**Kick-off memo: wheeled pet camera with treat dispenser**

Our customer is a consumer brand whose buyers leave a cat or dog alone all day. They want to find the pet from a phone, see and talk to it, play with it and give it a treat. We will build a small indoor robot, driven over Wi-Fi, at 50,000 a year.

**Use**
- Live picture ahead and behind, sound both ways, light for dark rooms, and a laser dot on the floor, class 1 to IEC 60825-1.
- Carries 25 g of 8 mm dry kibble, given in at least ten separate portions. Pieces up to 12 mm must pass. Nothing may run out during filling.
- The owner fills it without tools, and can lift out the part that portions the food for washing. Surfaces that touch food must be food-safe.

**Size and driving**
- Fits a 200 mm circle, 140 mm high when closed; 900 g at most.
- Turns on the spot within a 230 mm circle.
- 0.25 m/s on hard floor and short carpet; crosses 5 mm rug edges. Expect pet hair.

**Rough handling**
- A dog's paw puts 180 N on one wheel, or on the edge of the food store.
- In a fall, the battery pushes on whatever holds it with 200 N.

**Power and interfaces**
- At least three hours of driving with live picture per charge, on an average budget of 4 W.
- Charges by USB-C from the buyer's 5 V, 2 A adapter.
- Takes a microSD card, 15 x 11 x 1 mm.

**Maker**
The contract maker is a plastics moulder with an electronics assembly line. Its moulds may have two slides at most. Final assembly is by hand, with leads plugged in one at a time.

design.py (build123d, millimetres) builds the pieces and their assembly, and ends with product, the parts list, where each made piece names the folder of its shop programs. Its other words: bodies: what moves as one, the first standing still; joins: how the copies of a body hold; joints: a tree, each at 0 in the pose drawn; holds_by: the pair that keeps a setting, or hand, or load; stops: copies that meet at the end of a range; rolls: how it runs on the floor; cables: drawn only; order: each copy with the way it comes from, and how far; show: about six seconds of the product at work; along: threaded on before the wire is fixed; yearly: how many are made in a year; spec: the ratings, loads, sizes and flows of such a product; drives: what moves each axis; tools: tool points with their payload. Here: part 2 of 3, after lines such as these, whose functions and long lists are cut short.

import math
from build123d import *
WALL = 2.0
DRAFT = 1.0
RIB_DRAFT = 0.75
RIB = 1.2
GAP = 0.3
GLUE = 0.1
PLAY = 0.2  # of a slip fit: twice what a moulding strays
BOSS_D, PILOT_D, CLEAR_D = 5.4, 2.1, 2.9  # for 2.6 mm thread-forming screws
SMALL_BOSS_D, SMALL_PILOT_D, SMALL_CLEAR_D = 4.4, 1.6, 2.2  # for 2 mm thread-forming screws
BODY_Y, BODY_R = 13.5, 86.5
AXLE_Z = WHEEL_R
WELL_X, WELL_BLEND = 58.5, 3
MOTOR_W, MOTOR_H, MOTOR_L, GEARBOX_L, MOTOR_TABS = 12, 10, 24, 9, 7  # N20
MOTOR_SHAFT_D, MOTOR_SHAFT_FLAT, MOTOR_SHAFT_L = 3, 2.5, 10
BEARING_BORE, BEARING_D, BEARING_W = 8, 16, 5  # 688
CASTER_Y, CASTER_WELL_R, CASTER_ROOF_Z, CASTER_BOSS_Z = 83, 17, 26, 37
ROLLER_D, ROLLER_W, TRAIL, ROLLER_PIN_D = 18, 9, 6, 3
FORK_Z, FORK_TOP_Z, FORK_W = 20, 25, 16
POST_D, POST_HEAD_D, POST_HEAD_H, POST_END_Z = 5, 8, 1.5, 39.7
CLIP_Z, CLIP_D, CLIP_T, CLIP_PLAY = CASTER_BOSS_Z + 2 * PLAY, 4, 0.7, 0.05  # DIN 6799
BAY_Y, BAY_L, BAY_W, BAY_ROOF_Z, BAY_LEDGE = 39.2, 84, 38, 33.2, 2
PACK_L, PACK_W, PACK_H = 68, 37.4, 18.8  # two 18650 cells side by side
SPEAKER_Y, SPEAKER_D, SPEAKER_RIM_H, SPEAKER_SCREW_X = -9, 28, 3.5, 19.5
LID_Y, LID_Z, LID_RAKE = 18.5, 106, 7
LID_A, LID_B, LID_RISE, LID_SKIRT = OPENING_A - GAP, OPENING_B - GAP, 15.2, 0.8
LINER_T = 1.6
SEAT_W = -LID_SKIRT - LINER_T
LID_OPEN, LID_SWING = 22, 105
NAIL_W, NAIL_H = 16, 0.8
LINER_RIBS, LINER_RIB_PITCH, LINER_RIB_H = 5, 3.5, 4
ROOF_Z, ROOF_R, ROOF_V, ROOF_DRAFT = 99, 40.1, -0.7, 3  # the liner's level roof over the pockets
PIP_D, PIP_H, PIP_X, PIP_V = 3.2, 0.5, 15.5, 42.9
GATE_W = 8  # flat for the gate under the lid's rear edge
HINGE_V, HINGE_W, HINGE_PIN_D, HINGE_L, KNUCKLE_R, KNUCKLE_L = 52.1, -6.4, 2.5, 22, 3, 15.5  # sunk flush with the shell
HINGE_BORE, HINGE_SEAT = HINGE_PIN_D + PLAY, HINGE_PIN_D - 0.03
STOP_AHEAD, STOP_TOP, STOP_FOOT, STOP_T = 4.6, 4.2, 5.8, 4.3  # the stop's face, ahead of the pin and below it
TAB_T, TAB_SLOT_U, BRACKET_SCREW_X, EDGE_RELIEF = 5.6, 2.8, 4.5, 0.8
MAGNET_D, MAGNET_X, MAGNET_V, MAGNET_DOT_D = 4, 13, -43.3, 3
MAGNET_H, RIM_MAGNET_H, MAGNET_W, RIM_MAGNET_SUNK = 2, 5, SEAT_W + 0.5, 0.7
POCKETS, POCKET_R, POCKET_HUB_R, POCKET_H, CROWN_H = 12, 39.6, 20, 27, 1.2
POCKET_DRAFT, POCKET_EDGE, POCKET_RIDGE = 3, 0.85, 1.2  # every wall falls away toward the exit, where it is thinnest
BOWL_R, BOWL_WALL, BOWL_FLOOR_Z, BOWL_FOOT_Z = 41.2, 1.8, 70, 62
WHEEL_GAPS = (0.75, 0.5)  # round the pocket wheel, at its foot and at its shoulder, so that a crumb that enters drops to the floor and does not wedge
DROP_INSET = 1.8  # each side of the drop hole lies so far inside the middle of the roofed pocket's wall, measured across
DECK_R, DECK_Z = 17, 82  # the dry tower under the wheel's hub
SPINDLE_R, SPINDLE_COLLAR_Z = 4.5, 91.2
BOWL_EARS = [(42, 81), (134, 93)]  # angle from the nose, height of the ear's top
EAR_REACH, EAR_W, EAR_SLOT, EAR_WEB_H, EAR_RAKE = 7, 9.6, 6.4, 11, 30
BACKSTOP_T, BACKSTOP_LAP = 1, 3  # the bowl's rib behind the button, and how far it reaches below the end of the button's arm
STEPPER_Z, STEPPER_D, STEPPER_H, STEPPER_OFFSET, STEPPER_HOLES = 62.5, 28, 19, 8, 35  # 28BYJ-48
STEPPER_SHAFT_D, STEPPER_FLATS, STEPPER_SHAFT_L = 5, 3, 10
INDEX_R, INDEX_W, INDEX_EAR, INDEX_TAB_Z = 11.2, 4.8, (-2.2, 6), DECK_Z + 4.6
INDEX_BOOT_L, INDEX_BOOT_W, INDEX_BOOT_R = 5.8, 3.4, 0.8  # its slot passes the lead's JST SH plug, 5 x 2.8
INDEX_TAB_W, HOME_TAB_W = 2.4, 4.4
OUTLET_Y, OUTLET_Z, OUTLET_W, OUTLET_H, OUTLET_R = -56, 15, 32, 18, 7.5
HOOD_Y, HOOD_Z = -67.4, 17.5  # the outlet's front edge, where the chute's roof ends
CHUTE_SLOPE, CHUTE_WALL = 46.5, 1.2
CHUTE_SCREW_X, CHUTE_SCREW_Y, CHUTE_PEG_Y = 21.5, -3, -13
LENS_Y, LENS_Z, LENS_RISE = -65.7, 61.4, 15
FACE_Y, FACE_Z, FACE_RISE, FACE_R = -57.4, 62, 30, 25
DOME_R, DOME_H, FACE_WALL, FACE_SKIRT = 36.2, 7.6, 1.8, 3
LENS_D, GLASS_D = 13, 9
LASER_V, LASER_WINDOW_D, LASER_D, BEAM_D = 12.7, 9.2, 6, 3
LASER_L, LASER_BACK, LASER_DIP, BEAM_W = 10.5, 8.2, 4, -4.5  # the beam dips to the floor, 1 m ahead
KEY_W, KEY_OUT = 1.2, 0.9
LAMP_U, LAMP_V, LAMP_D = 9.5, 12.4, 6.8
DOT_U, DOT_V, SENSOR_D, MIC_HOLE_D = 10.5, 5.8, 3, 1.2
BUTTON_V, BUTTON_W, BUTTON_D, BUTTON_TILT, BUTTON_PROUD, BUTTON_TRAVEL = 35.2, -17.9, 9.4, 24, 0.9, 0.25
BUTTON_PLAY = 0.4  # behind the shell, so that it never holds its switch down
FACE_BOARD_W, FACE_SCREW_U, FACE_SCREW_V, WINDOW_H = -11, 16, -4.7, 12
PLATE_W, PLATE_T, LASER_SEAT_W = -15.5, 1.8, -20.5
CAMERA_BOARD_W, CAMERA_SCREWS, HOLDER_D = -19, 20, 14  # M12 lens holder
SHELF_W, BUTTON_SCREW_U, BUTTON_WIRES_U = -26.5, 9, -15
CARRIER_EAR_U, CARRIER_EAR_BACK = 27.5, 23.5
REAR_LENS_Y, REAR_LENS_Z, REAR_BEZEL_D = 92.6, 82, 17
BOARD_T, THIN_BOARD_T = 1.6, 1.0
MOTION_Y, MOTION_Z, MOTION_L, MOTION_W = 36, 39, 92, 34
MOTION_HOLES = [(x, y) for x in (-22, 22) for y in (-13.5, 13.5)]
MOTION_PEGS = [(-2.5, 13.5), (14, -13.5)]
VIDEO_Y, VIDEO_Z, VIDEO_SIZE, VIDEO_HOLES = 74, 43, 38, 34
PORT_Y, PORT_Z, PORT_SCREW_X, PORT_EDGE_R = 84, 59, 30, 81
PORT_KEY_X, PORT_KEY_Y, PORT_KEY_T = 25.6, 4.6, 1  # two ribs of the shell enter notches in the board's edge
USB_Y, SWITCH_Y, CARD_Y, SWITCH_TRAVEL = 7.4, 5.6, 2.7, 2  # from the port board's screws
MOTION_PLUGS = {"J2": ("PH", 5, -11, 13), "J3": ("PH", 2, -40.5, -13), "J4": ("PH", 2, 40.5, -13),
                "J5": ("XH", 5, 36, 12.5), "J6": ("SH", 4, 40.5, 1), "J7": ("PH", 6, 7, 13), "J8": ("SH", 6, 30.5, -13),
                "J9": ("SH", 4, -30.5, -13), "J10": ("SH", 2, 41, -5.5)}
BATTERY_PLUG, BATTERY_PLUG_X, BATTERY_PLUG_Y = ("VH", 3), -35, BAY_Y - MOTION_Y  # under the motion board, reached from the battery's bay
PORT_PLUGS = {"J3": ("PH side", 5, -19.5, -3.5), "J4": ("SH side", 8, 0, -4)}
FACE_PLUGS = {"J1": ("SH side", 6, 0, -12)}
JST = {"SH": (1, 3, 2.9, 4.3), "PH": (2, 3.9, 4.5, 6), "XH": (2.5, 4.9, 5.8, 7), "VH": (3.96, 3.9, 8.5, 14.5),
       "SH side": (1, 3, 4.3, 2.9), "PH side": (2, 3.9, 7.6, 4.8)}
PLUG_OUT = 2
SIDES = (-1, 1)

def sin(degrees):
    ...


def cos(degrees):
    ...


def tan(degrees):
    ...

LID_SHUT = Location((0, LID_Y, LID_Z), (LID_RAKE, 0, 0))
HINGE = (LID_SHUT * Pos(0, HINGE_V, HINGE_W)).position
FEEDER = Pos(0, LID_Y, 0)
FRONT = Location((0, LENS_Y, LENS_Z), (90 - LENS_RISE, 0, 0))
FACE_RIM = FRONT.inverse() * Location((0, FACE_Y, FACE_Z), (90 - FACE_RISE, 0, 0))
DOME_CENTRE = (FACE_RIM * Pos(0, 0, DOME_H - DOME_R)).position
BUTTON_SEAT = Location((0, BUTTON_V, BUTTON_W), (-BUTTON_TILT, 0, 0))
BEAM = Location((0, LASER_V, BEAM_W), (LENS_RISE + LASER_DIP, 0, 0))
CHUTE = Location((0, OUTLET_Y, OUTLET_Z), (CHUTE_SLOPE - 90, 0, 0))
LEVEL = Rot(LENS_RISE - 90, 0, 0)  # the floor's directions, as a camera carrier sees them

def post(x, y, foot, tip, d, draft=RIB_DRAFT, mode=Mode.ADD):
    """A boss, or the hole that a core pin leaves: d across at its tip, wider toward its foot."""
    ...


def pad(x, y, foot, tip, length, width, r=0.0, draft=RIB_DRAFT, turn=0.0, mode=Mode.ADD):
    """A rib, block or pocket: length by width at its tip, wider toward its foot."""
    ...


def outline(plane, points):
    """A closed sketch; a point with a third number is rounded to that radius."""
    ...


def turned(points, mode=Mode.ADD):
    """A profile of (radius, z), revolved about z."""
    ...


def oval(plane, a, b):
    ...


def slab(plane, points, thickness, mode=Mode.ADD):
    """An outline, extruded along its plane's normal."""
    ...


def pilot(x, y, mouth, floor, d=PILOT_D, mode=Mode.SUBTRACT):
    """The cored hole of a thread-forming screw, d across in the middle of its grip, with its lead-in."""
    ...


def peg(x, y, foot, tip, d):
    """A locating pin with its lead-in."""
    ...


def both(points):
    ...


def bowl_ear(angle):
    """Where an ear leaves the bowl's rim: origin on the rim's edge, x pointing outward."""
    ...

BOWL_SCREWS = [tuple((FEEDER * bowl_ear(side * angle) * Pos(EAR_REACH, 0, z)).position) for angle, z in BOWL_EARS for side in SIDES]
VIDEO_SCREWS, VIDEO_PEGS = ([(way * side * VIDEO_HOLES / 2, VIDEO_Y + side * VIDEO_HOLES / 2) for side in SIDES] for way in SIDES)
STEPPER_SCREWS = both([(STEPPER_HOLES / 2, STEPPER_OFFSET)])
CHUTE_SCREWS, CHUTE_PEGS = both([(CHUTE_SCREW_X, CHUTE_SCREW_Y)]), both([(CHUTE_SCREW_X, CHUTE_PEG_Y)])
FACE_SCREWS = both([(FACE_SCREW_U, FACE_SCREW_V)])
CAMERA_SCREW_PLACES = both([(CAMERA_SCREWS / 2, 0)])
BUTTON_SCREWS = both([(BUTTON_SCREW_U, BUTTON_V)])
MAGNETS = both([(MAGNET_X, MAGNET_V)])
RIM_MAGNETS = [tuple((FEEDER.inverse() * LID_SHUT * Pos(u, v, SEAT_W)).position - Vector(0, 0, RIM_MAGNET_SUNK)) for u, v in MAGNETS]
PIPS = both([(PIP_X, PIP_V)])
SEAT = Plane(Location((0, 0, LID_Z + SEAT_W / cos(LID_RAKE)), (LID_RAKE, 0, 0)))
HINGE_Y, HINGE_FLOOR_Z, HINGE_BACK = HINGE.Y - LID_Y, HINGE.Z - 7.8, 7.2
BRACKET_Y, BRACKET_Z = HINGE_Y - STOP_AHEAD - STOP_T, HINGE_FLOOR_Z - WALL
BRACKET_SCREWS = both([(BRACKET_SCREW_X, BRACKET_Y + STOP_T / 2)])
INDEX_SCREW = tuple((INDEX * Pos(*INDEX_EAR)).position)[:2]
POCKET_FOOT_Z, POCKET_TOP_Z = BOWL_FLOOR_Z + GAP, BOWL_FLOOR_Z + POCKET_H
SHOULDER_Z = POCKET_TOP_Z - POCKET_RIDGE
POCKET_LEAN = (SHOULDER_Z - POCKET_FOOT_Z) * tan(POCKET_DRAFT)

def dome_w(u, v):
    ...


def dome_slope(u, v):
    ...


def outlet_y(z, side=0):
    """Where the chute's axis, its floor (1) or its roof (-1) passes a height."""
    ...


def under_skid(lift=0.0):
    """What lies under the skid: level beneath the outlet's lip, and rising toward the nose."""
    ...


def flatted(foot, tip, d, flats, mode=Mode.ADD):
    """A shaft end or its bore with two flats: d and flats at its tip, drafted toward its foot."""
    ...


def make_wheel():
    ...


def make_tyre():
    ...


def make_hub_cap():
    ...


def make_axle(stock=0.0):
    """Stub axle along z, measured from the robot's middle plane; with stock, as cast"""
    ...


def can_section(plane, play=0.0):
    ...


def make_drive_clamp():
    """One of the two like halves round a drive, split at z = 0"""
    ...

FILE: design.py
# ---------------------------------------------------------------- caster (about its swivel axis

def fork_pin_hole():
    with BuildPart() as hole:
        extrude(oval(Plane((-FORK_W / 2 - 1, TRAIL, ROLLER_D / 2), z_dir=(1, 0, 0)), ROLLER_PIN_D / 2 - 0.03, ROLLER_PIN_D / 2 - 0.03), 50)
    return hole.part


def make_caster_fork():
    inner, lean, eye = ROLLER_W / 2 + 0.7, 0.15, 3.5
    with BuildPart() as fork:
        slab(Plane.YZ.offset(-FORK_W / 2), [(-5, FORK_Z), (TRAIL - eye + 0.8, ROLLER_D / 2 - eye, 3), (TRAIL + eye, ROLLER_D / 2 - eye, 3),
                                            (TRAIL + eye + 0.5, FORK_Z)], FORK_W)
        slab(Plane.XZ.offset(-15), [(-FORK_W / 2, FORK_Z), (FORK_W / 2, FORK_Z), (FORK_W / 2 - lean, 4), (-FORK_W / 2 + lean, 4)], 30, Mode.INTERSECT)
        slab(Plane.XZ.offset(-15), [(-inner + lean, FORK_Z), (inner - lean, FORK_Z), (inner, 4), (-inner, 4)], 30, Mode.SUBTRACT)
        pad(0, (TRAIL + eye + 0.5 - 5) / 2, FORK_Z, FORK_Z + 2.6, FORK_W, TRAIL + eye + 5.5, 0, 0)
        post(0, 0, FORK_Z, FORK_TOP_Z, POST_D + 4.4, DRAFT)
        post(0, 0, FORK_Z, FORK_TOP_Z, POST_D - 0.06, 0, Mode.SUBTRACT)
        add(fork_pin_hole(), mode=Mode.SUBTRACT)
    return fork.part


def make_caster_roller():
    r, w, bore = ROLLER_D / 2, ROLLER_W / 2, ROLLER_PIN_D / 2 + 0.1
    half = [(r - 0.3, w, 1.2), (r - 2.2, w), (r - 2.3, 1.1, 0.5), (bore + 1.8, 1.1, 0.5), (bore + 1.7, w + 0.3), (bore + 0.3, w + 0.3), (bore, w)]
    with BuildPart() as roller:
        turned([(r, 0), *half, *((a, -z, *rest) for a, z, *rest in half[::-1])])
    return roller.part


def post_profile():
    r = POST_D / 2
    return [(0, FORK_Z - POST_HEAD_H), (POST_HEAD_D / 2 - 0.3, FORK_Z - POST_HEAD_H), (POST_HEAD_D / 2, FORK_Z - POST_HEAD_H + 0.3),
            (POST_HEAD_D / 2, FORK_Z),
            (r, FORK_Z), (r, POST_END_Z - 0.4), (r - 0.4, POST_END_Z), (0, POST_END_Z)]


def make_caster_post():
    with BuildPart() as pin:
        turned(post_profile())
        turned([(CLIP_D / 2, CLIP_Z), (POST_D, CLIP_Z), (POST_D, CLIP_Z + CLIP_T + CLIP_PLAY), (CLIP_D / 2, CLIP_Z + CLIP_T + CLIP_PLAY)],
               Mode.SUBTRACT)
    return pin.part


# ---------------------------------------------------------------- lid (u across, v to the rear, w up from its edge)

def lid_dome(inset=0.0):
    """The spheroid of the lid's crown."""
    r = (LID_A ** 2 + LID_RISE ** 2) / (2 * LID_RISE)
    with BuildPart() as dome:
        with BuildSketch(Plane.XY.offset(LID_RISE - r + 0.1)):
            Ellipse(r - inset, r * LID_B / LID_A - inset)
            split(bisect_by=Plane.YZ)
        revolve(axis=Axis((0, 0, LID_RISE - r + 0.1), (0, 1, 0)), revolution_arc=-180)
    return dome.part


def lid_hollow():
    with BuildPart() as hollow:
        add(lid_dome(WALL))
        extrude(oval(Plane.XY.offset(-3), LID_A - 4, LID_B - 4), LID_RISE + 3, mode=Mode.INTERSECT)
        for u, v in MAGNETS:
            post(u, v, 5, -4, MAGNET_D + 2.6, 0, Mode.SUBTRACT)
        for u, v in MAGNETS:
            post(u, v, -3, MAGNET_W + MAGNET_H + PLAY, MAGNET_D + PLAY, 0)
    return hollow.part


def nail_gap():
    """Where a fingernail gets under the lid's front edge."""
    with BuildPart() as gap:
        slab(Plane.YZ.offset(-NAIL_W / 2), [(-LID_B - 1, -1), (-LID_B + 3.2, -1), (-LID_B + 3.1, NAIL_H), (-LID_B + 1.7, NAIL_H),
                                            (-LID_B + 1.7, 2.5), (-LID_B - 1, 2.5)], NAIL_W)
    return gap.part


def make_lid():
    with BuildPart() as lid:
        loft([oval(Plane.XY.offset(-LID_SKIRT), LID_A - 0.4, LID_B - 0.4), oval(Plane.XY.offset(-0.4), LID_A, LID_B)], ruled=True)
        extrude(oval(Plane.XY.offset(-0.4), LID_A, LID_B), LID_RISE + 2)
        pad(0, LID_B - 1, -LID_SKIRT, -0.4, GATE_W, 2, draft=0)
        add(lid_dome(), mode=Mode.INTERSECT)
        add(lid_hollow(), mode=Mode.SUBTRACT)
        add(nail_gap(), mode=Mode.SUBTRACT)
    return lid.part


def hinge_bore(d, y, z):
    with BuildPart() as bore:
        extrude(oval(Plane((-HINGE_L / 2 - 1, y, z), z_dir=(1, 0, 0)), d / 2, d / 2), 90)
    return bore.part


TAIL = Location((HINGE_V, HINGE_W, 0), (0, 0, LID_SWING - LID_RAKE))  # the floor's directions, as the open lid sees them
TAIL_TIP = (1.3 - STOP_AHEAD, -STOP_FOOT - 0.3)


def roof(inset=0.0):
    """The dish in the liner whose underside is level when the lid is shut. It closes the pockets and keeps their wheel down"""
    with BuildPart() as dish:
        post(0, ROOF_V, SEAT_W - 15, SEAT_W + (LINER_T if inset else 0), 2 * (ROOF_R - inset), -ROOF_DRAFT)
        split(bisect_by=Plane(LID_SHUT.inverse() * Pos(0, 0, ROOF_Z + inset)))
    return dish.part


def make_lid_liner():
    top, low = -LID_SKIRT, -LID_SKIRT - TAB_T
    with BuildPart() as liner:
        extrude(oval(Plane((0, -0.45, SEAT_W)), LID_A - 0.9, LID_B - 1.35), LINER_T)
        with BuildSketch(Plane.XY.offset(top)):  # lip that centres it in the lid
            Ellipse(LID_A - 4 - PLAY, LID_B - 4 - PLAY)
            Ellipse(LID_A - 5.3, LID_B - 5.3, mode=Mode.SUBTRACT)
            with Locations((0, LID_B - 6)):
                Rectangle(KNUCKLE_L + 2, 20, mode=Mode.SUBTRACT)
            with Locations(*MAGNETS):
                Circle(MAGNET_D / 2 + 2, mode=Mode.SUBTRACT)
        extrude(amount=0.8)
        with BuildPart(mode=Mode.PRIVATE) as tab:  # with its knuckle, and the tail that stops it past upright
            with BuildSketch(Plane.YZ):
                Polygon((ROOF_R - 3, low), (LID_B - 8, low), (LID_B - 2.2, low - 0.6), (HINGE_V - 1.2, HINGE_W - 2.7), (HINGE_V + 1.7, HINGE_W + 2.4),
                        (LID_B - 0.3, top), (ROOF_R - 3, top), align=None)
                with Locations(TAIL):
                    Polygon((0, 0), (-KNUCKLE_R + 0.1, -0.5), (-STOP_AHEAD, -STOP_TOP), (-STOP_AHEAD, -STOP_FOOT), TAIL_TIP, (2.1, -2.1), align=None)
                with Locations((HINGE_V, HINGE_W)):
                    Circle(KNUCKLE_R)
            extrude(amount=KNUCKLE_L, both=True)
            pad(0, LID_B, top, HINGE_W - 5, KNUCKLE_L - 0.2, LID_B, draft=0.55, mode=Mode.INTERSECT)
            for side in SIDES:
                pad(side * TAB_SLOT_U, LID_B - 7.5, HINGE_W - 5, SEAT_W - 0.6, 1.4, 11.5, mode=Mode.SUBTRACT)
        add(tab.part)
        add(roof())
        with BuildPart(mode=Mode.PRIVATE) as ribs:  # they lead a hand's push from the lid's edge to the tab
            for k in range(LINER_RIBS):
                pad((k - (LINER_RIBS - 1) / 2) * LINER_RIB_PITCH, 0, SEAT_W - 12, top + LINER_RIB_H, 0.95, 2 * LID_B)
            slab(Plane.YZ.offset(-KNUCKLE_L), [(12 - LID_B, SEAT_W - 12), (LID_B - 6, SEAT_W - 12), (LID_B - 6.1, top + 1),
                                               (LID_B - 14, top + LINER_RIB_H), (0, top + LINER_RIB_H), (12.1 - LID_B, top + 1)], 2 * KNUCKLE_L, Mode.INTERSECT)
        add(roof(LINER_T) - ribs.part, mode=Mode.SUBTRACT)
        add(split(ribs.part, Plane.XY.offset(top), mode=Mode.PRIVATE))
        add(hinge_bore(HINGE_BORE, HINGE_V, HINGE_W), mode=Mode.SUBTRACT)
        for u, v in MAGNETS:
            post(u, v, top + 1, MAGNET_W, MAGNET_D + PLAY, 0, Mode.SUBTRACT)
            post(u, v, MAGNET_W, SEAT_W, MAGNET_DOT_D, 0, Mode.SUBTRACT)
        for u, v in PIPS:  # they centre the shut lid in two dimples of the rim
            post(u, v, SEAT_W, SEAT_W - PIP_H, PIP_D - 2 * PIP_H, 45)
    return liner.part


# ---------------------------------------------------------------- feeder (about the pocket wheel's axis)

def bowl_wall(z, more=0.0):
    return (BOWL_R + more + (z - BOWL_FLOOR_Z) * tan(DRAFT), z)


def ear_block(angle, z, start, foot=0.0, width=EAR_W, draft=RIB_DRAFT):
    """The tapered block of the ear at z, from start outward, between foot under it and above the rim"""
    with BuildPart() as block:
        side = lambda h, way: (way * (width / 2 + (h - z) * tan(draft)), h)
        slab(Plane(bowl_ear(angle) * Plane.YZ.offset(start).location),
             [side(z - foot, -1), side(z - foot, 1), side(LID_Z + 12, 1), side(LID_Z + 12, -1)], EAR_REACH + 4 - start)
    return block.part


def ear_room(angle, z):
    """What lies above an ear and outside the rim"""
    with BuildPart() as room:
        add(ear_block(angle, z, -2))
        split(bisect_by=Plane(bowl_ear(angle) * Location((-0.3, 0, z), (0, 90 - RIB_DRAFT, 0))))
    return room.part


def ear_on_webs(angle, z):
    """An ear between two webs, which carry a paw's weight from the rim and the bowl's wall"""
    with BuildPart() as ear:
        add(ear_block(angle, z, -5.5, EAR_WEB_H))
        split(bisect_by=Plane(bowl_ear(angle) * Location((EAR_REACH + 4, 0, z - WALL - 0.5), (0, -EAR_RAKE, 0))))
        add(ear_block(angle, z, -6, EAR_WEB_H, EAR_SLOT, -RIB_DRAFT), mode=Mode.SUBTRACT)
        add(split(ear_block(angle, z, -0.3, WALL), Plane.XY.offset(z), Keep.BOTTOM, Mode.PRIVATE))
    return ear.part


def hinge_pocket():
    """Room for the hinge's bracket behind the bowl's wall, and for the lid's tab in its rim"""
    with BuildPart() as pocket:
        pad(0, BRACKET_Y - PLAY + 12, LID_Z + 10, BRACKET_Z, HINGE_L + PLAY, 24)
        pad(0, BOWL_R + 2, LID_Z + 10, HINGE.Z - 2.2, KNUCKLE_L + 2 * GAP, 10)
    return pocket.part


def hinge_shelf():
    """Two cheeks and the floor between them, which carry the bracket"""
    foot, near, far = BRACKET_Z - WALL, BOWL_R - 3, HINGE_Y + 5
    with BuildPart() as shelf:
        pad(0, (near + far) / 2, LID_Z + 10, foot, HINGE_L + 2 * BOWL_WALL, far - near)
        slab(Plane.YZ.offset(-HINGE_L), [(near, foot), (far + 1, foot), (far + 1, BRACKET_Z + 1), (HINGE_Y - 5.5, HINGE.Z - 1),
                                         (HINGE_Y - 5.7, LID_Z + 10), (near, LID_Z + 10)], 2 * HINGE_L, Mode.INTERSECT)
        for k in (-1, 0, 1):
            pad(2 * k * BRACKET_SCREW_X, BOWL_R + 3.5, foot, BRACKET_Z - 7, RIB, 7)
    return shelf.part


def make_hinge_bracket():
    """Two eyes and the step that stops the lid's tail"""
    step, back = HINGE.Z - STOP_TOP, HINGE_Y + HINGE_BACK
    with BuildPart() as bracket:
        with BuildSketch(Plane.YZ):
            with BuildLine():
                eye = CenterArc((HINGE_Y, HINGE.Z), KNUCKLE_R + 0.2, 45, 134)
                Polyline(eye @ 1, (HINGE_Y - KNUCKLE_R - 0.3, step), (BRACKET_Y + 0.1, step), (BRACKET_Y, BRACKET_Z), (back, BRACKET_Z),
                         (back - 0.1, HINGE.Z - 2.8), eye @ 0)
            make_face()
        extrude(amount=HINGE_L, both=True)
        pad(0, HINGE_Y, BRACKET_Z, HINGE.Z + 4, HINGE_L - 0.35, 30, mode=Mode.INTERSECT)
        pad(0, HINGE_Y - STOP_AHEAD + 8, HINGE.Z + 4, HINGE_FLOOR_Z, KNUCKLE_L + PLAY, 16, mode=Mode.SUBTRACT)
        add(hinge_bore(HINGE_SEAT, HINGE_Y, HINGE.Z), mode=Mode.SUBTRACT)
        for x, y in BRACKET_SCREWS:
            pilot(x, y, BRACKET_Z, step - 1, SMALL_PILOT_D)
    return bracket.part


def drop_hole(more=0.0, z0=BOWL_FOOT_Z, z1=BOWL_FLOOR_Z):
    """Its edge lies inside the outer faces of the roofed pocket's walls, and it widens on the way down; more gives its wall."""
    lean, ends = -RIB_DRAFT if more else RIB_DRAFT, []
    for z in (z0, z1):
        m = more + (BOWL_FLOOR_Z - z) * tan(lean)
        near, far, side = POCKET_HUB_R - POCKET_LEAN - GAP - m, BOWL_R + 5, lambda r: r * tan(180 / POCKETS) - DROP_INSET + m
        ends.append(outline(Plane.XY.offset(z), [(-side(near), -near, 2 + m), (-side(far), -far), (side(far), -far), (side(near), -near, 2 + m)]))
    with BuildPart() as hole:
        loft(ends, ruled=True)
        post(0, 0, z0, z1, 2 * (POCKET_R + more), lean, Mode.INTERSECT)
    return hole.part


def bowl_inside(more=0.0):
    """Section of the food's room, from the edge of the tower's top to the rim; more gives the middle of its walls."""
    floor, deck = BOWL_FLOOR_Z - more, DECK_Z - more
    return [(DECK_R - 0.1 - more, deck), (DECK_R + 0.1 - more, floor), bowl_wall(floor, more), bowl_wall(LID_Z + 10, more), (0, LID_Z + 10)]


def magnet_ways():
    """The rim's magnets go in from below, up a flute in the wall, and stop under a lip"""
    with BuildPart() as ways:
        for x, y, z in RIM_MAGNETS:
            post(x, y, z - RIM_MAGNET_H, z, MAGNET_D + GLUE, 0)
            post(x, y, BOWL_FOOT_Z, z - RIM_MAGNET_H, MAGNET_D + GLUE, 0.5)
    return ways.part


def button_backstop():
    """A rib under the rim, close behind the end of the button's arm, which takes the finger's push"""
    v, w = BUTTON_ARM[-1]
    _, y, z = (FEEDER.inverse() * FRONT * Pos(0, v, w - PLATE_T)).position
    length = -BOWL_R - y - GAP
    with BuildPart() as rib:
        pad(0, -BOWL_R - length / 2, LID_Z, z - BACKSTOP_LAP, BACKSTOP_T, length)
    return rib.part


def make_feeder_bowl():
    under, top, deck = BOWL_FLOOR_Z - BOWL_WALL, LID_Z + 10, DECK_Z - BOWL_WALL
    with BuildPart() as bowl:
        turned([(0, deck), (DECK_R - BOWL_WALL - 0.1, deck), (DECK_R - BOWL_WALL + 0.1, under), bowl_wall(under, BOWL_WALL),
                bowl_wall(top, BOWL_WALL), (0, top)])
        extrude(oval(SEAT, LID_A, LID_B), BOWL_WALL, dir=(0, 0, -1))
        for angle, z in BOWL_EARS:
            for side in SIDES:
                add(ear_on_webs(side * angle, z))
                add(ear_room(side * angle, z), mode=Mode.SUBTRACT)
        add(hinge_shelf())
        add(button_backstop())
        for x, y, z in RIM_MAGNETS:
            post(x, y, top, z - RIM_MAGNET_H, MAGNET_D + 2.4)
        split(bisect_by=SEAT, keep=Keep.BOTTOM)
        for x, y, z in RIM_MAGNETS:
            post(x, y, top, z, MAGNET_DOT_D, 0, Mode.SUBTRACT)
        with Locations(*(FEEDER.inverse() * LID_SHUT * Pos(u, v, SEAT_W - PIP_H / 2) for u, v in PIPS)):
            Cone(PIP_D / 2 - PIP_H, PIP_D / 2 + GAP, PIP_H + GAP, mode=Mode.SUBTRACT)
        turned([(0, deck), (SPINDLE_R + 0.3, deck), (SPINDLE_R + 0.45, SPINDLE_COLLAR_Z), (SPINDLE_R + 1.7, SPINDLE_COLLAR_Z),
                (SPINDLE_R + 1.85, DECK_Z), *bowl_inside()], Mode.SUBTRACT)
        add(hinge_pocket(), mode=Mode.SUBTRACT)
        for x, y in BRACKET_SCREWS:
            post(x, y, BRACKET_Z, BRACKET_Z - WALL, SMALL_CLEAR_D, 0, Mode.SUBTRACT)
        add(drop_hole(1.5, z1=under))
        add(drop_hole(), mode=Mode.SUBTRACT)
        add(magnet_ways(), mode=Mode.SUBTRACT)
        for x, y in STEPPER_SCREWS:
            post(x, y, under, STEPPER_Z, BOSS_D + 0.6)
            post(x, y, STEPPER_Z, STEPPER_Z - 0.7, 3.9, 0)
            post(x, y, STEPPER_Z - 0.7, under + 0.6, 2.3, 0, Mode.SUBTRACT)
        for x, y in CHUTE_SCREWS:
            post(x, y - LID_Y, under, BOWL_FOOT_Z, BOSS_D)
            pilot(x, y - LID_Y, BOWL_FOOT_Z, under + 0.6)
        for x, y in CHUTE_PEGS:
            post(x, y - LID_Y, under, BOWL_FOOT_Z, CLEAR_D + 0.6)
            peg(x, y - LID_Y, BOWL_FOOT_Z, BOWL_FOOT_Z - BOWL_WALL - 0.8, CLEAR_D - 0.1 - PLAY)
        post(*INDEX_SCREW, deck, DECK_Z - 6, SMALL_BOSS_D)
        pilot(*INDEX_SCREW, DECK_Z, DECK_Z - 5, SMALL_PILOT_D)
        pad(0, -INDEX_R, DECK_Z, deck, INDEX_BOOT_W + PLAY, INDEX_BOOT_L + PLAY, INDEX_BOOT_R, mode=Mode.SUBTRACT)
        for x, y, z in BOWL_SCREWS:
            post(x, y - LID_Y, z, z - WALL, CLEAR_D, 0, Mode.SUBTRACT)
    return bowl.part


def make_pocket_wheel():
    low, shoulder, top, lean = POCKET_FOOT_Z, SHOULDER_Z, POCKET_TOP_Z, POCKET_LEAN
    crown, bore_z, hub = top + CROWN_H, STEPPER_Z + STEPPER_SHAFT_L - 5.5, POCKET_HUB_R - POCKET_LEAN - POCKET_EDGE
    foot_r, rim_r = (bowl_wall(z, -gap)[0] for z, gap in zip((low, shoulder), WHEEL_GAPS))
    with BuildPart() as wheel:
        turned([(POCKET_R, low), (foot_r, low), (rim_r, shoulder), (rim_r - 0.05, top), (POCKET_R - lean + POCKET_RIDGE, top), (POCKET_R - lean, shoulder)])
        turned([(hub, low), (POCKET_HUB_R - lean, low), (POCKET_HUB_R, shoulder), (POCKET_HUB_R - 0.3, top), (0, crown), (0, crown - 1.6),
                (hub - 0.25, top - 1.5)])
        with BuildPart(mode=Mode.PRIVATE) as vanes:
            edge, home = POCKET_EDGE / 2, 3 * POCKETS // 4
            seal = lean - (shoulder - low) * tan(RIB_DRAFT)  # the roofed pocket's walls stay thick outside, to cover the drop hole's edge
            for k in range(POCKETS):
                back, ahead = ([(edge + (seal if k == thick else 0), low), (edge + lean, shoulder), (edge + lean - POCKET_RIDGE, top)]
                               for thick in (home - 1, home))
                slab(Plane(Rot(0, 0, (k + 0.5) * 360 / POCKETS) * Plane.YZ.offset(hub).location),
                     ahead + [(-half, z) for half, z in back[::-1]], BOWL_R - hub)
            # One pocket is roofed. It stands over the drop hole while the others are filled
            side = (BOWL_R + 1) * tan(180 / POCKETS)
            slab(Plane.XY.offset(top - 1.6), [(0, 0), (-side, -BOWL_R - 1), (side, -BOWL_R - 1)], 1.6)
            turned([(hub + 0.4, low), (POCKET_R + 0.4, low), (POCKET_R + 0.4, top), (hub + 0.4, top)], Mode.INTERSECT)
        add(vanes.part)
        with BuildPart(mode=Mode.PRIVATE) as tabs:  # one for each pocket, read by the index switch, and a wide one for the roofed pocket
            for k in range(POCKETS):
                angle = k * 360 / POCKETS - 90
                pad(INDEX_R * cos(angle), INDEX_R * sin(angle), top - 0.6, INDEX_TAB_Z, 1, INDEX_TAB_W if k else HOME_TAB_W, turn=angle)
        add(tabs.part)
        with BuildPart(mode=Mode.PRIVATE) as spindle:  # its ribs ride on the bowl's collar
            post(0, 0, crown, bore_z, 2 * SPINDLE_R - 0.2)
            for k in range(3):
                pad(0, 0, crown, SPINDLE_COLLAR_Z, 2 * hub + 1, 1.1, turn=60 * k + 30)
            turned([(0, bore_z), (POCKET_HUB_R, bore_z), (POCKET_HUB_R, top - 0.8), (0, crown - 0.8)], Mode.INTERSECT)
        add(spindle.part)
        extrude(stepper_flats(bore_z, PLAY), 6, mode=Mode.SUBTRACT)
        flatted(bore_z + 6, crown - 2, STEPPER_SHAFT_D - 0.4, STEPPER_FLATS - 0.3, Mode.SUBTRACT)
        post(0, 0, bore_z, bore_z + 0.6, STEPPER_SHAFT_D - 0.3, 45, Mode.SUBTRACT)
    return wheel.part


def stepper_flats(z, play=0.0):
    """The 28BYJ-48's shaft: 5 mm, 3 across its flats."""
    with BuildSketch(Plane.XY.offset(z)) as section:
        Circle((STEPPER_SHAFT_D + play) / 2)
        Rectangle(2 * STEPPER_SHAFT_D, STEPPER_FLATS + play, mode=Mode.INTERSECT)
    return section.sketch


def chute_level(z):
    """A level plane, as the chute sees it."""
    return Plane(CHUTE.inverse() * Pos(0, 0, z))


def chute_tube(inset=0.0):
    ends = []
    for z in (-15, 90):
        with BuildSketch(Plane.XY.offset(z)) as end:
            more = z * tan(DRAFT) - inset
            RectangleRounded(OUTLET_W + 2 * more, OUTLET_H + 2 * more, OUTLET_R + more)
        ends.append(end.sketch)
    with BuildPart() as tube:
        loft(ends, ruled=True)
    return tube.part


def chute_mouth():
    """What is cut from the tube's end, so that it lies just inside the skid."""
    with BuildPart() as mouth:
        with Locations(CHUTE.inverse()):
            add(under_skid(GAP))
        split(bisect_by=chute_level(HOOD_Z), keep=Keep.BOTTOM)
    return mouth.part


def make_chute():
    """Along z from the middle of the outlet."""
    inlet, run = chute_level(BOWL_FOOT_Z), BOWL_WALL / sin(CHUTE_SLOPE)
    with BuildPart() as chute:
        add(chute_tube())
        split(bisect_by=inlet, keep=Keep.BOTTOM)
        add(chute_mouth(), mode=Mode.SUBTRACT)
        with BuildSketch(inlet) as flange:
            with Locations((0, outlet_y(BOWL_FOOT_Z) + 1)):
                RectangleRounded(2 * CHUTE_SCREW_X + 8, 32, 4)
        extrude(flange.sketch, run, dir=(0, 0, -1))
        add(chute_tube(CHUTE_WALL), mode=Mode.SUBTRACT)
        with BuildSketch(inlet) as slots:
            with Locations(*((x, y + BOWL_WALL / tan(CHUTE_SLOPE) / 2) for x, y in CHUTE_SCREWS + CHUTE_PEGS)):
                SlotCenterToCenter(BOWL_WALL / tan(CHUTE_SLOPE), CLEAR_D - 0.1, 90)
        extrude(slots.sketch, run, dir=(0, 0, -1), mode=Mode.SUBTRACT)
    return chute.part


# ---------------------------------------------------------------- face and camera carriers (u, v, w)

FACE_WINDOWS = [(0, 0, LENS_D + 0.4), (0, LASER_V, LASER_WINDOW_D), *both([(LAMP_U, LAMP_V, LAMP_D)]), (-DOT_U, DOT_V, SENSOR_D + 0.2)]


def face_sphere(inset):
    with BuildPart() as sphere:
        with Locations(DOME_CENTRE):
            Sphere(DOME_R - inset, rotation=(90, 90, 0))
    return sphere.part


def face_hollow():
    with BuildPart() as hollow:
        add(face_sphere(FACE_WALL))
        extrude(oval(Plane(Pos(0, 0, -12) * FACE_RIM), FACE_R - 2, FACE_R - 2), 30, dir=(0, 0, 1), mode=Mode.INTERSECT)
    return hollow.part


def downhill(u, v):
    return math.degrees(math.atan2(-u, v - DOME_CENTRE.Y))


def window_seat(u, v):
    """A window's foot on the face board, with its y downhill."""
    return Location((u, v, FACE_BOARD_W), (0, 0, downhill(u, v)))


def key_height(u, v, d):
    x, y, _ = (window_seat(u, v) * Pos(0, d / 2 + KEY_OUT, 0)).position
    return dome_w(x, y) - FACE_BOARD_W - 1.4

def make_face_dome():
    foot = FACE_R - 1.7
    foot_h = math.sqrt(DOME_R ** 2 - foot ** 2) - DOME_R + DOME_H
    with BuildPart() as face:
        with BuildSketch(Plane(FACE_RIM * Plane.XZ.location)):
            with BuildLine():
                RadiusArc((0, DOME_H), (foot, foot_h), DOME_R)
                Polyline((foot, foot_h), (FACE_R - 0.6, 0), (FACE_R + 2, 0), (FACE_R + 2, -FACE_SKIRT), (0, -FACE_SKIRT), (0, DOME_H))
            make_face()
        revolve(axis=Axis(FACE_RIM.position, Plane(FACE_RIM).z_dir))
        extrude(oval(Plane(Pos(0, 0, -6) * FACE_RIM), FACE_R, FACE_R), 20, dir=(0, 0, 1), mode=Mode.INTERSECT)
        add(face_hollow(), mode=Mode.SUBTRACT)
        with BuildPart(mode=Mode.PRIVATE) as bosses:  # for the screws, and the microphone's duct
            for u, v in FACE_SCREWS:
                post(u, v, 0, FACE_BOARD_W, SMALL_BOSS_D)
            post(DOT_U, DOT_V, 0, FACE_BOARD_W + 4, MIC_HOLE_D + 2.2)
            add(face_sphere(FACE_WALL / 3), mode=Mode.INTERSECT)
        add(bosses.part)
        for u, v in FACE_SCREWS:
            pilot(u, v, FACE_BOARD_W, dome_w(u, v) - 2, SMALL_PILOT_D)
        for u, v, d in FACE_WINDOWS:
            post(u, v, FACE_BOARD_W, FACE_BOARD_W + WINDOW_H, d, mode=Mode.SUBTRACT)
        for u, v, d in FACE_WINDOWS[1:4]:  # a notch for each plug's key
            x, y, _ = (window_seat(u, v) * Pos(0, d / 2, 0)).position
            pad(x, y, FACE_BOARD_W - 2, FACE_BOARD_W + key_height(u, v, d), KEY_W + PLAY, 2 * KEY_OUT + PLAY, 0, 0, downhill(u, v), Mode.SUBTRACT)
        post(DOT_U, DOT_V, FACE_BOARD_W, 2, MIC_HOLE_D, 0, Mode.SUBTRACT)
    return face.part


def window_top(u, v, sunk):
    """The dome's slope at a window, with the window's own z along w from the face board and its y downhill."""
    return Location((0, 0, dome_w(u, v) - sunk - FACE_BOARD_W), (-dome_slope(u, v), 0, 0))


def window_plug(top, d, bore, key):
    """A plug in the face with a sloping, dished end, hollow behind. Its key clocks it, and traps it between face and board."""
    post(0, 0, 0, WINDOW_H, d - PLAY)
    split(bisect_by=Plane(top), keep=Keep.BOTTOM)
    pad(0, d / 2, 0, key - PLAY, KEY_W, 2 * KEY_OUT, 0, 0)
    with Locations(top * Pos(0, 0, -0.25)):
        Cone(d / 2 - 1.6, d / 2 - 0.7, 0.5, mode=Mode.SUBTRACT)
    add(plug_hollow(top, bore), mode=Mode.SUBTRACT)


def plug_hollow(top, bore, roof=1.6):
    with BuildPart() as hollow:
        post(0, 0, -1, WINDOW_H, bore - 0.2)
        split(bisect_by=Plane(top).offset(-roof), keep=Keep.BOTTOM)
    return hollow.part


LAMP_TOP, LASER_TOP = window_top(LAMP_U, LAMP_V, 0.5), window_top(0, LASER_V, 0.2)


def pip(top, d, height):
    """A small convex lens in the dish."""
    r = (d * d / 4 + height ** 2) / (2 * height)
    with BuildPart() as lens:
        with Locations(top * Pos(0, 0, height - 0.5 - r)):
            Sphere(r)
        split(bisect_by=Plane(top).offset(-0.55))
    return lens.part


def make_lamp_lens():
    with BuildPart() as lens:
        window_plug(LAMP_TOP, LAMP_D, LAMP_D - 2.3, key_height(LAMP_U, LAMP_V, LAMP_D))
        add(pip(LAMP_TOP, 2.8, 0.7))
    return lens.part


def make_laser_window():
    with BuildPart() as plug:
        window_plug(LASER_TOP, LASER_WINDOW_D, LASER_WINDOW_D - 2.2, key_height(0, LASER_V, LASER_WINDOW_D))
        add(pip(LASER_TOP, 5.6, 1.4))
        post(0, 0, 0, WINDOW_H, BEAM_D, 0, Mode.SUBTRACT)
    return plug.part


BUTTON_STEM_W = SHELF_W + THIN_BOARD_T + 1.5
BUTTON_EAR_W = BUTTON_W - 3.1 - BUTTON_PLAY


def button_barrel(w, r):
    """From the slanting cap at w straight back, with draft."""
    loft([oval(Plane(Pos(0, 0, w - back) * BUTTON_SEAT), *[r + back * tan(RIB_DRAFT)] * 2) for back in (0, 10)], ruled=True)


def button_hollow():
    with BuildPart() as hollow:
        button_barrel(BUTTON_PROUD - 1.8, BUTTON_D / 2 - 1.2)
        post(0, BUTTON_V, BUTTON_W + 3, BUTTON_STEM_W, 2, mode=Mode.SUBTRACT)
    return hollow.part


def make_button():
    r = BUTTON_D / 2
    with BuildPart() as button:
        button_barrel(BUTTON_PROUD, r)
        fillet(button.faces().sort_by(Axis.Z)[-1].edges(), 0.5)
        with Locations(Pos(0, 0, BUTTON_PROUD) * BUTTON_SEAT):
            Torus(r - 2, 0.25, mode=Mode.SUBTRACT)
        split(bisect_by=Plane.XY.offset(BUTTON_EAR_W - 1.1))
        pad(0, BUTTON_V, BUTTON_EAR_W - 1.1, BUTTON_EAR_W, BUTTON_D + 3, 3, 0.5, 0)  # ears behind the shell
        post(0, BUTTON_V, BUTTON_EAR_W, BUTTON_STEM_W, 2)
        add(button_hollow(), mode=Mode.SUBTRACT)
    return button.part


def carrier_ear_holes():
    with BuildPart() as holes:
        for side in SIDES:
            middle = (LEVEL * Pos(side * CARRIER_EAR_U, CARRIER_EAR_BACK, -WALL / 2)).position
            extrude(oval(Plane(middle + (0, WALL, 0), z_dir=(0, -1, 0)), CLEAR_D / 2 + 0.15, CLEAR_D / 2 + 0.15), 60)
    return holes.part


def carrier_plate(top):
    """What both carriers share: a plate with the camera's pilot and bosses, and two level ears"""
    wing, root = CARRIER_EAR_U + 4, CARRIER_EAR_U - 6
    rise = lambda w: -w * tan(LENS_RISE)
    slab(Plane.XY.offset(PLATE_W), [(-wing, -6, 2), (-root + 1, -11, 3), (root - 1, -11, 3), (wing, -6, 2), (wing, rise(PLATE_W) - 1),
                                    (root - 1, rise(PLATE_W) - 1), (root - 1, top - 7, 3), (11, top), (-11, top), (-root + 1, top - 7, 3),
                                    (-root + 1, rise(PLATE_W) - 1), (-wing, rise(PLATE_W) - 1)], PLATE_T)
    front, back = PLATE_W + PLATE_T, -(CARRIER_EAR_BACK + 4) * cos(LENS_RISE)
    for side in SIDES:
        ends = []
        for w, taper in ((front, 0), (back, 0.3)):
            corners = ((root + taper, 0), (wing - taper, 0), (wing - taper, WALL), (root + taper, WALL))
            ends.append(outline(Plane.XY.offset(w), [(side * u, rise(w) - drop / cos(LENS_RISE)) for u, drop in corners]))
        loft(ends, ruled=True)
    add(carrier_ear_holes(), mode=Mode.SUBTRACT)
    post(0, 0, PLATE_W, front, HOLDER_D + 0.2, DRAFT, Mode.SUBTRACT)
    post(0, 0, PLATE_W, PLATE_W + 0.4, HOLDER_D + 0.2, 45, Mode.SUBTRACT)
    for u, v in CAMERA_SCREW_PLACES:
        post(u, v, PLATE_W, CAMERA_BOARD_W, SMALL_BOSS_D)
        pilot(u, v, CAMERA_BOARD_W, front, SMALL_PILOT_D)


CARRIER_TOP = 19
BUTTON_ARM = [(CARRIER_TOP, PLATE_W + PLATE_T), (BUTTON_V - 5, SHELF_W), (BUTTON_V + 3, SHELF_W)]


def laser_seat():
    """A slanting trough for the laser, snug at its rear end and open toward the face"""
    tilt, d, ends = LENS_RISE + LASER_DIP, LASER_D + GLUE, []
    bottom = lambda w: LASER_V + (BEAM_W - w) * tan(tilt) - d / 2 / cos(tilt)
    for w in (LASER_SEAT_W, PLATE_W + PLATE_T):
        more = (w - LASER_SEAT_W) * tan(0.6)
        top = bottom(LASER_SEAT_W) + d / cos(tilt) + more
        with BuildSketch(Plane.XY.offset(w)) as end, Locations((0, (top + bottom(w)) / 2)):
            SlotOverall(top - bottom(w), d + 2 * more, rotation=90)
        ends.append(end.sketch)
    with BuildPart() as seat:
        loft(ends, ruled=True)
    return seat.part


def make_front_carrier():
    with BuildPart() as carrier:
        carrier_plate(CARRIER_TOP)
        (a, b, c), t = BUTTON_ARM, PLATE_T
        with BuildPart(mode=Mode.PRIVATE) as arm:
            slab(Plane.YZ.offset(-12), [a, b, c, (c[0], c[1] - t), (b[0] - 0.8, b[1] - t), (a[0] - 0.8, a[1] - t)], 24)
            pad(0, BUTTON_V, a[1], SHELF_W - t, 22.4, 2 * BUTTON_V, draft=DRAFT, mode=Mode.INTERSECT)
        add(arm.part)
        for u, v in BUTTON_SCREWS:
            post(u, v, SHELF_W, SHELF_W - 5.6, SMALL_BOSS_D - 0.4)
            pilot(u, v, SHELF_W, SHELF_W - 5.6, SMALL_PILOT_D)
        for u, v in FACE_SCREWS:
            post(u, v, PLATE_W + t, FACE_BOARD_W - THIN_BOARD_T, SMALL_BOSS_D + 0.4)
            post(u, v, PLATE_W, FACE_BOARD_W, SMALL_CLEAR_D, 0, Mode.SUBTRACT)
        with BuildPart(mode=Mode.PRIVATE) as sleeve:
            pad(0, LASER_V + 4.5, a[1], LASER_SEAT_W, LASER_D + 2.6, LASER_D + 4.8, 4)
            slab(Plane.YZ.offset(-12), [(0, a[1]), a, b, (0, b[1])], 24, Mode.INTERSECT)
        add(sleeve.part)
        add(laser_seat(), mode=Mode.SUBTRACT)
    return carrier.part


def make_rear_carrier():
    with BuildPart() as carrier:
        carrier_plate(12)
        front, r = PLATE_W + PLATE_T, REAR_BEZEL_D / 2
        turned([(r + 0.3, front), (r - 0.05, 0.3, 0.5), (LENS_D / 2 + 0.2, 0.3), (LENS_D / 2 + 0.3, -4), (HOLDER_D / 2 - 0.05, -6),
                (HOLDER_D / 2 + 0.1, front)])
    return carrier.part


# ---------------------------------------------------------------- circuit boards (bare

def motion_outline():
    with BuildSketch() as board:
        RectangleRounded(MOTION_L, MOTION_W, 2)
        with Locations(*MOTION_HOLES, *MOTION_PEGS):
            Circle(SMALL_CLEAR_D / 2, mode=Mode.SUBTRACT)
        with Locations((BATTERY_PLUG_X, BATTERY_PLUG_Y - 0.55)), GridLocations(JST["VH"][0], 0, BATTERY_PLUG[1], 1):
            Circle(0.85, mode=Mode.SUBTRACT)  # the pins of the JST VH header
    return board.sketch


def port_outline():
    with BuildSketch() as board:
        with Locations((0, BODY_Y - PORT_Y)):
            Circle(PORT_EDGE_R)
        with Locations((0, 3)):
            RectangleRounded(2 * PORT_SCREW_X + 6, 22, 2, mode=Mode.INTERSECT)
        with GridLocations(2 * PORT_SCREW_X, 0, 2, 1):
            Circle(SMALL_CLEAR_D / 2, mode=Mode.SUBTRACT)
        with Locations(*both([(PORT_KEY_X, PORT_KEY_Y - GAP + 3)])):
            SlotOverall(6, PORT_KEY_T + GAP, 90, mode=Mode.SUBTRACT)
    return board.sketch


def face_outline():
    with BuildSketch() as board:
        with Locations((0, FACE_SCREW_V)):
            Circle(22.6)
        with Locations((0, 5)):
            Rectangle(41, 41, mode=Mode.INTERSECT)
        Circle(HOLDER_D / 2 + 0.4, mode=Mode.SUBTRACT)
        with Locations((0, LASER_V)):
            Rectangle(LASER_D + 1.4, 20, mode=Mode.SUBTRACT)
        with Locations(*FACE_SCREWS):
            Circle(SMALL_CLEAR_D / 2, mode=Mode.SUBTRACT)
    return board.sketch


def button_outline():
    with BuildSketch() as board:
        with Locations((-2.5, -0.8)):
            RectangleRounded(29, 8, 1)
        with GridLocations(2 * BUTTON_SCREW_U, 0, 2, 1):
            Circle(SMALL_CLEAR_D / 2, mode=Mode.SUBTRACT)
    return board.sketch


def bare_board(sketch, thickness):
    with BuildPart() as board:
        extrude(sketch, thickness)
    return board.part


def make_motion_board():
    return bare_board(motion_outline(), BOARD_T)


def make_port_board():
    return bare_board(port_outline(), BOARD_T)


def make_face_board():
    return bare_board(face_outline(), THIN_BOARD_T)


def make_button_board():
    return bare_board(button_outline(), THIN_BOARD_T)


# ---------------------------------------------------------------- bought parts, to their catalogue sizes

def box(x, y, z0, z1, length, width, r=0.0, mode=Mode.ADD):
    pad(x, y, z0, z1, length, width, r, 0, mode=mode)


def rod(x, y, z0, z1, d, mode=Mode.ADD):
    post(x, y, z0, z1, d, 0, mode)


def cross_recess(top, d):
    for turn in (0, 90):
        pad(0, 0, top, top - 0.4 * d, 0.55 * d, 0.2 * d, 0, 0, turn, Mode.SUBTRACT)


def make_screw(d, length, head_d, head_h, point):
    with BuildPart() as screw:
        turned([(0, -length), (0.1 * d if point > 1 else d / 2 - point, -length), (d / 2, point - length), (d / 2, 0), (head_d / 2, 0),
                (head_d / 2, 0.55 * head_h), (head_d / 3, head_h), (0, head_h)])
        cross_recess(head_h, d)
    return screw.part


def make_tapping_screw(d, length):
    return make_screw(d, length, round(1.9 * d, 1), 0.83 * d, 0.8 * d)


def make_cover_screw():
    with BuildPart() as screw:
        turned([(0, -8), (0.3, -8), (1.3, -6), (1.3, -1.3), (2.5, -0.1), (2.5, 0), (0, 0)])
        cross_recess(0, 2.6)
    return screw.part


def make_pin(d, length):
    end = min(0.2, d / 10)
    with BuildPart() as pin:
        turned([(0, 0), (d / 2 - end, 0), (d / 2, end), (d / 2, length - end), (d / 2 - end, length), (0, length)])
    return pin.part


def make_ring(bore, outside, width, edge=0.0):
    with BuildPart() as ring:
        turned([(bore / 2, 0), (outside / 2, 0), (outside / 2, width), (bore / 2, width)])
        if edge:
            chamfer(ring.edges().filter_by(GeomType.CIRCLE), edge)
    return ring.part


def make_e_clip():
    with BuildPart() as clip:
        add(make_ring(CLIP_D, 9, CLIP_T))
        box(3, 0, 0, CLIP_T, 6, 3.4, mode=Mode.SUBTRACT)
    return clip.part


def make_gearmotor():
    with BuildPart() as motor:
        box(0, 0, -GEARBOX_L, 0, MOTOR_W, MOTOR_H, 0.4)
        extrude(can_section(Plane.XY.offset(-MOTOR_L)), MOTOR_L - GEARBOX_L)
        rod(0, 0, 0, 0.7, 4)
        for side in SIDES:
            box(side * MOTOR_TABS / 2, 0, -MOTOR_L - 1.5, -MOTOR_L, 0.4, 1.5)
        rod(0, 0, -3, 0.7, MOTOR_SHAFT_D + 0.06, Mode.SUBTRACT)
    return motor.part


def make_gearmotor_shaft():
    with BuildPart() as shaft:
        rod(0, 0, -2.9, MOTOR_SHAFT_L, MOTOR_SHAFT_D)
        box(0, MOTOR_SHAFT_FLAT - MOTOR_SHAFT_D / 2 + 1, 1.95, MOTOR_SHAFT_L, MOTOR_SHAFT_D + 1, 2, mode=Mode.SUBTRACT)
    return shaft.part


def make_stepper():
    with BuildPart() as motor:
        rod(0, STEPPER_OFFSET, -STEPPER_H, 0, STEPPER_D)
        with BuildSketch():
            with Locations((0, STEPPER_OFFSET)):
                SlotCenterToCenter(STEPPER_HOLES, 7)
            with Locations(*STEPPER_SCREWS):
                Circle(2.1, mode=Mode.SUBTRACT)
        extrude(amount=-0.8)
        box(0, STEPPER_OFFSET + 13, -16.5, -0.5, 14.6, 8, 0.5)
        rod(0, 0, 0, 1.5, 9)
        rod(0, 0, -3, 1.5, STEPPER_SHAFT_D + 0.06, Mode.SUBTRACT)
    return motor.part


def make_stepper_shaft():
    with BuildPart() as shaft:
        rod(0, 0, -2.9, STEPPER_SHAFT_L, STEPPER_SHAFT_D)
        for side in SIDES:
            box(0, side * (STEPPER_FLATS / 2 + 1), STEPPER_SHAFT_L - 6, STEPPER_SHAFT_L, STEPPER_SHAFT_D + 1, 2, mode=Mode.SUBTRACT)
    return shaft.part


def make_index_switch():
    """Its slot straddles the path of the tabs, at x = 0; it stands on z = 0, and the boot of its lead plugs the slot under it."""
    x, y = INDEX_EAR
    with BuildPart() as switch:
        box(x, y / 2 + 0.6, 0, 1.6, SMALL_BOSS_D - 0.2, y + 3, 1)
        box(0, 0, 0, 8.6, 8.6, INDEX_W)
        box(0, 0, 3.8, 8.6, 3.2, INDEX_W, mode=Mode.SUBTRACT)
        box(0, 0, -BOWL_WALL - 1, 0, INDEX_BOOT_L, INDEX_BOOT_W, INDEX_BOOT_R)
        rod(x, y, 0, 1.6, SMALL_CLEAR_D, Mode.SUBTRACT)
    return switch.part


def make_battery():
    with BuildPart() as pack:
        with BuildSketch(Plane.YZ):
            SlotOverall(PACK_W, PACK_H)
        extrude(amount=PACK_L / 2, both=True)
        fillet(pack.faces().filter_by(Axis.X).edges(), 1)
    return pack.part


def make_speaker():
    """Drawn with the foam gasket under its rim squeezed by a third, as it sits"""
    r = SPEAKER_D / 2
    with BuildPart() as speaker:
        turned([(0, 1.4), (r - 2, 1), (r - 2, 0), (r, 0), (r, SPEAKER_RIM_H), (8, SPEAKER_RIM_H), (8, 6.4, 0.5), (0, 6.4)])
    return speaker.part


def make_camera():
    """M12 lens in its holder on the sensor board; the lens's front is near z = 0."""
    r, back = LENS_D / 2, CAMERA_BOARD_W - 1.2
    with BuildPart() as camera:
        turned([(0, -2), (GLASS_D / 2, -2), (GLASS_D / 2, -0.9), (r - 1.3, -0.5), (r - 1.2, -0.1), (r, -0.1, 0.3), (r, -4), (6, -4), (6, -8),
                (HOLDER_D / 2, -8), (HOLDER_D / 2, PLATE_W - 0.3), (0, PLATE_W - 0.3)])
        box(0, 0, CAMERA_BOARD_W, PLATE_W - 0.3, 15, 15, 1)
        box(0, -2.5, back, CAMERA_BOARD_W, CAMERA_SCREWS + 5, 22, 1.5)
        box(0, 4, back - 1.2, back, 10, 4)
        for u, v in CAMERA_SCREW_PLACES:
            rod(u, v, back, CAMERA_BOARD_W, SMALL_CLEAR_D, Mode.SUBTRACT)
    return camera.part


def make_lens_glass():
    with BuildPart() as glass:
        with BuildSketch(Plane.XZ):
            with BuildLine():
                crown = RadiusArc((0, 0), (GLASS_D / 2, -0.9), 11.7)
                Polyline(crown @ 1, (GLASS_D / 2, -2), (0, -2), crown @ 0)
            make_face()
        revolve(axis=Axis.Z)
    return glass.part


def make_laser():
    with BuildPart() as laser:
        rod(0, 0, 0, LASER_L, LASER_D)
        rod(0, 0, LASER_L - 1, LASER_L, 2.5, Mode.SUBTRACT)
    return laser.part


def make_light_sensor():
    height = dome_w(DOT_U, DOT_V) - FACE_BOARD_W
    with BuildPart() as sensor:
        turned([(0, 0), (1.9, 0), (1.9, 4), (SENSOR_D / 2, 4), (SENSOR_D / 2, height + 0.1, 1), (0, height + 0.1)])
    return sensor.part


def make_microphone():
    """Drawn with its boot's lip squeezed by a quarter against the face's duct, as it sits"""
    with BuildPart() as microphone:
        rod(0, 0, 0, 4, 5)
        rod(0, 0, 3, 4, MIC_HOLE_D, Mode.SUBTRACT)
    return microphone.part


VIDEO_T = 1.2
VIDEO_SOCKETS = {"link": (0, -16), "front camera": (-14, -9), "speaker": (14, -9), "rear camera": (14, 1), "card": (-14, 1), "antenna": (13, 10)}


def make_video_board():
    with BuildPart() as board:
        box(0, 0, 0, VIDEO_T, VIDEO_SIZE, VIDEO_SIZE, 1.5)
        box(0, -2, VIDEO_T, VIDEO_T + 1, 12, 12)
        box(0, 13, VIDEO_T, VIDEO_T + 1.6, 13, 9)
        for name, (x, y) in VIDEO_SOCKETS.items():
            box(x, y, VIDEO_T, VIDEO_T + 3, *((3, 3) if name == "antenna" else (9, 3.5) if name == "link" else (3.5, 7)))
        for x, y in VIDEO_SCREWS + VIDEO_PEGS:
            rod(x, y - VIDEO_Y, 0, VIDEO_T, SMALL_CLEAR_D, Mode.SUBTRACT)
    return board.part


def make_heat_spreader():
    with BuildPart() as sink:
        box(0, 0, 0, 1.4, 17, 17)
        with Locations((0, 0, 3.2)), GridLocations(3.2, 0, 6, 1):
            Box(1, 17, 3.6)
    return sink.part


def make_antenna():
    with BuildPart() as antenna:
        box(0, 0, 0, 0.4, 10, 30, 1)
    return antenna.part


def make_plug(series, ways):
    """A keyed header with its plug in it."""
    pitch, ends, depth, height = JST[series]
    length = pitch * (ways - 1) + ends
    with BuildPart() as plug:
        box(0, 0, 0, height, length, depth)
        if "side" in series:
            box(0, -depth / 2 - PLUG_OUT / 2, 0.4, height - 0.4, length - 1, PLUG_OUT)
        else:
            box(0, 0, height, height + PLUG_OUT, length - 1, depth - 1)
            box(0, -depth / 2, height / 2, height, pitch, 0.8, mode=Mode.SUBTRACT)
    return plug.part


def make_usb_socket():
    """USB-C: mouth 8.4 x 2.6, toward +y."""
    with BuildPart() as socket:
        with BuildSketch(Plane.XZ.offset(3.7)), Locations((0, 1.6)):
            RectangleRounded(9, 3.2, 1.3)
        extrude(amount=-7.4)
        with BuildSketch(Plane.XZ.offset(-3.7)), Locations((0, 1.6)):
            RectangleRounded(8.4, 2.6, 1.1)
            Rectangle(6.7, 0.7, mode=Mode.SUBTRACT)
        extrude(amount=6.2, mode=Mode.SUBTRACT)
    return socket.part


def make_slide_switch():
    """SK12D07, with a knob 6 long."""
    with BuildPart() as switch:
        box(0, 0, 0, 4.7, 8.6, 4.4)
        box(0, 1, 1.55, 3.65, 2 + SWITCH_TRAVEL, 2.4, mode=Mode.SUBTRACT)
    return switch.part


def make_switch_knob():
    with BuildPart() as knob:
        box(0, 4.05, 1.6, 3.6, 2, 8.3)
    return knob.part


def make_card_socket():
    """For a microSD card, 15 x 11 x 1, contacts down; its mouth is toward +y, and so pin 1 toward -x."""
    with BuildPart() as socket:
        box(0, 0, 0, 1.9, 13.8, 14.5)
        box(0, 1.5, 0.6, 1.6, 11.1, 11.5, mode=Mode.SUBTRACT)
    return socket.part


def make_tact_switch():
    with BuildPart() as switch:
        box(0, 0, 0, 1.1, 5.2, 5.2, 0.6)
        rod(0, 0, 0.4, 1.1, 2.1, Mode.SUBTRACT)
    return switch.part


def make_tact_plunger():
    with BuildPart() as plunger:
        rod(0, 0, 0.4 + BUTTON_TRAVEL, 1.5, 2)
    return plunger.part


# ---------------------------------------------------------------- where things stand

def axle_at(side, x=0.0):
    """On the axle's line, z outward; side -1 is the robot's right."""
    return Pos(0, 0, AXLE_Z) * Rot(0, 90 * side, 0) * Rot(0, 0, 90) * Pos(0, 0, x)


def upward(x, y, z):
    """A screw that is driven from below."""
    return Location((x, y, z), (180, 0, 0))


LID = Pos(HINGE) * Rot(-LID_OPEN, 0, 0) * Pos(-HINGE) * LID_SHUT
CASTER = Pos(0, CASTER_Y, 0)
STEPPER = FEEDER * Pos(0, 0, STEPPER_Z)
MOTION_TOP = Pos(0, MOTION_Y, MOTION_Z + BOARD_T)
PORT_TOP = Pos(0, PORT_Y, PORT_Z + BOARD_T)
FACE_TOP = FRONT * Pos(0, 0, FACE_BOARD_W)
BUTTON_TOP = FRONT * Pos(0, BUTTON_V, SHELF_W + THIN_BOARD_T)
VIDEO = Pos(0, VIDEO_Y, VIDEO_Z)
LASER = FRONT * BEAM * Pos(0, 0, -LASER_BACK - LASER_L)
BATTERY_SOCKET = Location((BATTERY_PLUG_X, MOTION_Y + BATTERY_PLUG_Y, MOTION_Z), (180, 0, 0))
ANTENNA = Pos(WELL_X, 0, AXLE_Z) * Rot(0, DRAFT - 90, 0) * Pos(33, 8, WALL / cos(DRAFT))
PACK_Z = BAY_ROOF_Z - PACK_H / 2
PLUGS = [(top * Pos(x, y, 0), series, ways) for top, plugs in ((MOTION_TOP, MOTION_PLUGS), (PORT_TOP, PORT_PLUGS), (FACE_TOP, FACE_PLUGS))
         for series, ways, x, y in plugs.values()]


def plugs_of(series, ways):
    plug = make_plug(series, ways)
    return [place * plug for place, *kind in PLUGS if kind == [series, ways]]


def plug_name(series, ways):
    return f"Plug {series} {ways}"


if __name__ == "__main__":
    wheel, tyre, hub_cap, axle, drive_clamp = make_wheel(), make_tyre(), make_hub_cap(), make_axle(), make_drive_clamp()
    gearmotor, gearmotor_shaft = make_gearmotor(), make_gearmotor_shaft()
    outer_ring, inner_ring = make_ring(11, BEARING_D, BEARING_W, 0.2), make_ring(BEARING_BORE, 10.6, BEARING_W, 0.2)
    camera, lens_glass, lamp_lens = make_camera(), make_lens_glass(), make_lamp_lens()
    lid_magnet, rim_magnet = make_pin(MAGNET_D, MAGNET_H), make_pin(MAGNET_D, RIM_MAGNET_H)
